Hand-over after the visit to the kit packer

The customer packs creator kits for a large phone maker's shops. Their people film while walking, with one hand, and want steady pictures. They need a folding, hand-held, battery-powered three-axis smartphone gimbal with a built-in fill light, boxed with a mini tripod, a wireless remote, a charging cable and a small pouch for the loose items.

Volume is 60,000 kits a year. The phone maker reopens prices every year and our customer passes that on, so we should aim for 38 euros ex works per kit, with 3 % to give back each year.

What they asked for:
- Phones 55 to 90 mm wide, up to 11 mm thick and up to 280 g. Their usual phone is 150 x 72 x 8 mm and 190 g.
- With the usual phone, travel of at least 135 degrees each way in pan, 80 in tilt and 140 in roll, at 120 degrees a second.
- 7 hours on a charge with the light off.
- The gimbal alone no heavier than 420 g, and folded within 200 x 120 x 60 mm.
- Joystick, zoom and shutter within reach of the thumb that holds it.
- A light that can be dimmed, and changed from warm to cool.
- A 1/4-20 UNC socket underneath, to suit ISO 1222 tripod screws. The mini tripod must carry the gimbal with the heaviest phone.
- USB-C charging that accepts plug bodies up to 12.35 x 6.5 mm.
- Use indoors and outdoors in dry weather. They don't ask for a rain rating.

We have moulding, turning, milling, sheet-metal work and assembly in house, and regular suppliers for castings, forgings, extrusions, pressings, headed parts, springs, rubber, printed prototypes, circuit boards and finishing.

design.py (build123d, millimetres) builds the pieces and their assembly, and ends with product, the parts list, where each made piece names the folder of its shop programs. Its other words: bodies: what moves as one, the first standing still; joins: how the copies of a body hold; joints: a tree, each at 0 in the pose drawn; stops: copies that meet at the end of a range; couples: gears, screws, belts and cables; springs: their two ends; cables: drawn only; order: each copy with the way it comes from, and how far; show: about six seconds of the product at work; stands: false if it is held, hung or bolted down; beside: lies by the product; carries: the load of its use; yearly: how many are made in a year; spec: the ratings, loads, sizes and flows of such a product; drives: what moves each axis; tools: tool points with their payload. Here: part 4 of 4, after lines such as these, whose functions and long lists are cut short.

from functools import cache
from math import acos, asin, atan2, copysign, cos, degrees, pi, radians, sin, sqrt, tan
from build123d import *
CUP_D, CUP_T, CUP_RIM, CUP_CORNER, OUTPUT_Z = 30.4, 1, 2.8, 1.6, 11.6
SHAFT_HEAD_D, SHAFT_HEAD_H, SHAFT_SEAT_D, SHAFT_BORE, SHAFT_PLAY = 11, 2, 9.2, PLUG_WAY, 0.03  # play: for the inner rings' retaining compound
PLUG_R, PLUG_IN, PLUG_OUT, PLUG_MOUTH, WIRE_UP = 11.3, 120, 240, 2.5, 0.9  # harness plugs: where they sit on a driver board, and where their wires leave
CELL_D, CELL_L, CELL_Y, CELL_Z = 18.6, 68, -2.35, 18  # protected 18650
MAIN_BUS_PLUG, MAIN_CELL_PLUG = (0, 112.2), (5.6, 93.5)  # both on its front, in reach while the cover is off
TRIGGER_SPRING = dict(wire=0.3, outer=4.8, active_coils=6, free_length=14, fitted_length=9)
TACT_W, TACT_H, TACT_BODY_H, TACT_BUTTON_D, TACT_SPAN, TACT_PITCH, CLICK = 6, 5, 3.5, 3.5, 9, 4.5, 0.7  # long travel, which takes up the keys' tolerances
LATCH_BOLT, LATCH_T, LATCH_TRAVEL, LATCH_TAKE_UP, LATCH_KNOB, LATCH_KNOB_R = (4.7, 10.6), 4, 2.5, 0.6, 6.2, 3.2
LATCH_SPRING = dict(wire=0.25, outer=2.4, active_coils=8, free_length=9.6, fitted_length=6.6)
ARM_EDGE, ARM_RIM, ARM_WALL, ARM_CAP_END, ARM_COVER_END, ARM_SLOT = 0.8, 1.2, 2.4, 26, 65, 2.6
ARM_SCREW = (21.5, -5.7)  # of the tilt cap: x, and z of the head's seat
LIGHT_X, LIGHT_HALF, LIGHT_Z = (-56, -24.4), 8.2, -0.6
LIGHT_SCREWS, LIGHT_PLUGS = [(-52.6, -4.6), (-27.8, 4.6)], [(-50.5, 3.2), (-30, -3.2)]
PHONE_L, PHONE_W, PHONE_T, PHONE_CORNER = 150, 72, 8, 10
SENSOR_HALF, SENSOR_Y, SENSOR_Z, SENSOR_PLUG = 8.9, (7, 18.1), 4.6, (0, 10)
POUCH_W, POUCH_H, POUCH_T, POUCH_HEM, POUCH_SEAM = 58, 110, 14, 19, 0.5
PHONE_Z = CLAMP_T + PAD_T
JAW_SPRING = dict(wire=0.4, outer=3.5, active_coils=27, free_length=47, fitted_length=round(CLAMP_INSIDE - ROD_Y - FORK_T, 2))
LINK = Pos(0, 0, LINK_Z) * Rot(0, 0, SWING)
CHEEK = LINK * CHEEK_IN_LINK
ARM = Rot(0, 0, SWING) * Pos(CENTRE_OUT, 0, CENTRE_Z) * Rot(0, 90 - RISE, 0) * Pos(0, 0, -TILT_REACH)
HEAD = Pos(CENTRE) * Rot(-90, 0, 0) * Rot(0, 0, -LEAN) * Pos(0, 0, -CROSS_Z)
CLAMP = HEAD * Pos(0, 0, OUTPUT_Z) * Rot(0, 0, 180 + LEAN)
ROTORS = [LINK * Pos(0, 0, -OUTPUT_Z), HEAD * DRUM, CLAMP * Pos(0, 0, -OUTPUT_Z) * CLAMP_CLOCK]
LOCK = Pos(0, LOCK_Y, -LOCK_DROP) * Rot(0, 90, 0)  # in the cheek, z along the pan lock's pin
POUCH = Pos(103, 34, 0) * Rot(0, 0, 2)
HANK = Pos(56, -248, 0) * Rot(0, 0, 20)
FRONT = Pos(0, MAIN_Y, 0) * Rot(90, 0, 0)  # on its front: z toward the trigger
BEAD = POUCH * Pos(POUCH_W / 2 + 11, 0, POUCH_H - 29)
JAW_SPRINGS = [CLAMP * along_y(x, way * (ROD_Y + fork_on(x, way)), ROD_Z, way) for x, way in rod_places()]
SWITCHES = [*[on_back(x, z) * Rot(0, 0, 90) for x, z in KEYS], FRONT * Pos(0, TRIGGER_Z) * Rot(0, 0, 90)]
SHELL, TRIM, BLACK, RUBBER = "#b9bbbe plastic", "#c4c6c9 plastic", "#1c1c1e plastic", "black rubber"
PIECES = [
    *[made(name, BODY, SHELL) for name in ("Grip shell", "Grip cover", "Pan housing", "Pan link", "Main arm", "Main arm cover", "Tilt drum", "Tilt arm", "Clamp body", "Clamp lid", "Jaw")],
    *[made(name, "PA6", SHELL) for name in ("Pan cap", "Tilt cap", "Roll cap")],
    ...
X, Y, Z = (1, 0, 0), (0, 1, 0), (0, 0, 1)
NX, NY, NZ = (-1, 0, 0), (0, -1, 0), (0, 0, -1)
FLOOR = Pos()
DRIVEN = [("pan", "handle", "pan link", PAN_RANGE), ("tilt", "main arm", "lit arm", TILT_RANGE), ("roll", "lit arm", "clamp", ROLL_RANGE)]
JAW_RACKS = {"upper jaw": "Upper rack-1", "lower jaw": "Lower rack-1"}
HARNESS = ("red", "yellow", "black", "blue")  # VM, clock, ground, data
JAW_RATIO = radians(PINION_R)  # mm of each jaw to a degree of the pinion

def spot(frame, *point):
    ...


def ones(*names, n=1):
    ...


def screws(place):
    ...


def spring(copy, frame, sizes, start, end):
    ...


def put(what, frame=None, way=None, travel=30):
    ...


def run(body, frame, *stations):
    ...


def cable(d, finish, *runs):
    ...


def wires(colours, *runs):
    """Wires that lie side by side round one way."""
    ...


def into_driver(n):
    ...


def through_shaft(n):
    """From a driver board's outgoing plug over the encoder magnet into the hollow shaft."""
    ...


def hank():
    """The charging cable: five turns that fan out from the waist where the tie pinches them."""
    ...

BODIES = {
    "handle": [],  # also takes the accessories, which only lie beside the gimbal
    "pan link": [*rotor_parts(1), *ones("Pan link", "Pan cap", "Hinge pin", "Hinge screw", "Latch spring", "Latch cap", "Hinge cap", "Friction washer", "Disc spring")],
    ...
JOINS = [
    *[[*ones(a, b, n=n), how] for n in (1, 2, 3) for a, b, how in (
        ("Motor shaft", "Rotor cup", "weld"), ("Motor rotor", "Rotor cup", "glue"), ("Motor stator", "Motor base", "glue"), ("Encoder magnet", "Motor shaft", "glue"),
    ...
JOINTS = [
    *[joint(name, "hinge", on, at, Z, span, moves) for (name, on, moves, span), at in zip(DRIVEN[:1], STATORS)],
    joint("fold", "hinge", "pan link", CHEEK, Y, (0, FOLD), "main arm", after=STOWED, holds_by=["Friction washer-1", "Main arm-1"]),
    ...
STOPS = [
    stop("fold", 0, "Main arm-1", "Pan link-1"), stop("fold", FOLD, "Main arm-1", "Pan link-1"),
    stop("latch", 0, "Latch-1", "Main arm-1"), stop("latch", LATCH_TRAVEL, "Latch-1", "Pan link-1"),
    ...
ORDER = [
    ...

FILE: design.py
    put(ones("USB-A shell", "USB-A grip"), FLOOR, NY), put("USB-C plug-1", FLOOR, Z, 300),
]

BESIDE = [*ones("Tripod hub", "Tripod cap", "Tripod stem", "Tripod knob", "Knob bush", "Leg brake", "Leg keeper", "Remote front", "Remote back", "Key mat", "Remote lens", "Remote board", "Pouch", "Cord bead", "USB-A shell", "USB-A grip", "USB-C plug"),
          *screws("remote"), *screws("tripod"), *[copy for n in (1, 2, 3) for copy in BODIES[f"leg {n}"]]]

product = {
    "name": "Three-axis smartphone gimbal stabilizer",
    "yearly": 60000,
    "pieces": {name: entry for piece in PIECES for name, entry in piece.items()},
    "bodies": BODIES, "joins": JOINS, "joints": JOINTS, "stops": STOPS,
    "couples": [{"follows": name, "drive": "pinion", "ratio": JAW_RATIO, "between": [rack_, "Pinion-1"]} for name, rack_ in JAW_RACKS.items()],
    "drives": [{"joint": name, "by": ones("Motor stator", "Motor rotor", n=n), "rated": 0.025, "peak": 0.05, "speed": 120, "brake": False} for n, (name, *_) in enumerate(DRIVEN, 1)],
    "tools": [{"on": "Clamp body-1", "at": spot(CLAMP, 0, 0, PHONE_Z + PHONE_T / 2), "payload_kg": 0.28}],
    "carries": [{"on": ["Tripod cap-1"], "newtons": 6.5}],  # 378 g of gimbal and 280 g of phone
    "springs": [spring("Trigger spring-1", SWITCHES[3] * Pos(0, 0, TACT_BODY_H), TRIGGER_SPRING, "handle", "trigger"),
                spring("Latch spring-1", CHEEK * LOCK * Pos(0, 0, LATCH_BOLT[1]), LATCH_SPRING, "latch", "pan link"),
                *[spring(f"Jaw spring-{n}", at, JAW_SPRING, "upper jaw" if n < 3 else "lower jaw", "clamp") for n, at in enumerate(JAW_SPRINGS, 1)]],
    # Rails
    #   VBUS  5 V, 1 A: USB-C socket to the charger on the main board
    #   VBAT  3.0 to 4.2 V, 4.5 A peak, fuse 5 A: protected cell to the main board by the battery lead (two plus, two minus, thermistor)
    #   VM    5.3 V from a step-up converter, through a switch and a shunt, 0.3 A mean, 2.3 A peak: the harness, to all three drives and the light
    #         That is two drives at peak and the light; the main controller reads a shunt in the rail, and scales the drives back above it
    #   3V3   a regulator each on the main, driver, light and sensor boards, 50 mA
    # The harness carries VM, ground and a two-wire bus, plug to plug: main board, pan driver, tilt driver, light board, roll driver, sensor board.
    #   Pan, tilt and roll motor: the three-phase bridge (1.3 A rms) on its own driver board, by three leads soldered in
    #   At peak a motor takes 1.3 A in a phase and 1 A from VM, and needs 4.75 V; the harness drops 0.4 V to the roll drive
    #   Each driver board gets its bus address when it is programmed
    #   Encoders: two Hall sensors beside each ring magnet, read by that driver board's controller
    #   Fill light: a warm and a cool channel on the light board, each dimmed, and held at 0.1 A by a current sink. Inertial sensor: on the bus, at the harness's end
    #   There are no brakes, fans or stop button: on the power key the main controller shuts the converter, opens the rail's switch, and drops the pin that feeds the joystick
    # The loop under the pan cap gives the 8 mm that the harness needs to fold round the barrel's bridge.
    "cables": [
        *wires(("red", "red", "black", "black", "white"), run("handle", FLOOR, ((4, CELL_Y + 7.3, CELL_Z + CELL_L), Z)), run("handle", FRONT * Pos(*MAIN_CELL_PLUG), ((0, -PLUG_MOUTH, WIRE_UP), Y))),
        *wires(HARNESS, run("handle", FRONT * Pos(*MAIN_BUS_PLUG), ((0, PLUG_MOUTH, WIRE_UP), Y)),
              run("handle", FLOOR, ((1.5, 1.5, 119), (0.4, -1, 0)), ((0, -6, 118), (-1, -0.1, 0)), ((-7, -3.5, 119), (-1, 0, 0.4)), ((-9, -8.6, 122.6), (0.3, -1, 0.7))), into_driver(1)),
        *wires(HARNESS, through_shaft(1),
              run("pan link", LINK, ((0, 0, 1.5), Z), ((3.2, -3.2, 8.2), (1, -1, 0)), ((3, -12.5, 8), (-1, -0.6, 0)), ((-9.5, -10.5, 8.2), (-0.6, 1, 0)), ((-12.6, -3.8, 5.8), (-0.5, 1, -0.5)), ((-18, 0, 3.4), NX)),
              run("pan link", CHEEK, ((10, 0, -4.2), NX), ((0, 0, -3.9), NX), ((-3, 0, -2.5), (-1, 0, 1))),
              run("main arm", ARM, ((ARM_COVER_END - 1, 0, 6.8), (-1, 0, -0.5)), ((40, 2, 0), (-1, 0.1, -0.3)), ((ARM_SCREW[0], 4.6, -3.4), (-1, 0.1, -0.1))),
              into_driver(2)),
        *wires(HARNESS, through_shaft(2), run("lit arm", ROTORS[1], ((0, 0, OUTPUT_Z + SHAFT_HEAD_H), Z)),
              run("lit arm", HEAD * Pos(*LIGHT_PLUGS[0], LIGHT_Z), ((-PLUG_MOUTH, 0, WIRE_UP), X))),
        *wires(HARNESS, run("lit arm", HEAD * Pos(*LIGHT_PLUGS[1], LIGHT_Z), ((PLUG_MOUTH, 0, WIRE_UP), X)), run("lit arm", HEAD, ((-21.4, -3.6, -1.6), (1, -0.1, -1.1)), ((-16.5, -4, -3.7), (1, -0.2, 0))), into_driver(3)),
        *wires(HARNESS, through_shaft(3), run("clamp", CLAMP, ((0, -0.6, -0.6), Z), ((0, 3.8, SENSOR_Z - WIRE_UP), Y), ((SENSOR_PLUG[0], SENSOR_PLUG[1] - PLUG_MOUTH, SENSOR_Z - WIRE_UP), Y))),
        hank(),
        cable(1.4, TRIM, run("handle", HANK, ((2.6, 0, 1.5), Y), ((2.4, 7.4, 6), Z), ((1.2, 0, 12.5), NY), ((-0.8, -10.2, 6.2), NZ), ((1.2, 0, 1.5), Y))),
        *[cable(2, "black fabric", run("handle", POUCH, ((POUCH_W / 2 - 6, side, POUCH_H - 5 + side), X), ((POUCH_W / 2 + 9 + 1.5 * side, 0, POUCH_H - 14), (0.3, 0, -1))), run("handle", BEAD, ((0.3 * side, 0, 3), NZ))) for side in (-1, 1)],
    ],
    "order": ORDER,
    "show": [{"light": True, "seconds": 0.4}, {"move": {"pan": -80, "tilt": 50}, "seconds": 1.2}, {"move": {"pan": 80, "tilt": -50}, "seconds": 1.8},
             {"move": {"pan": 0, "tilt": 0, "roll": 90}, "seconds": 1.4}, {"move": {"roll": 0}, "seconds": 1.2}],
    "stands": False, "beside": BESIDE,
    "spec": {"grams": 378, "volts": 3.7, "watts": 1.7, "run_hours": 7, "mates": [["Tripod nut-1", "1/4-20"]]},
}
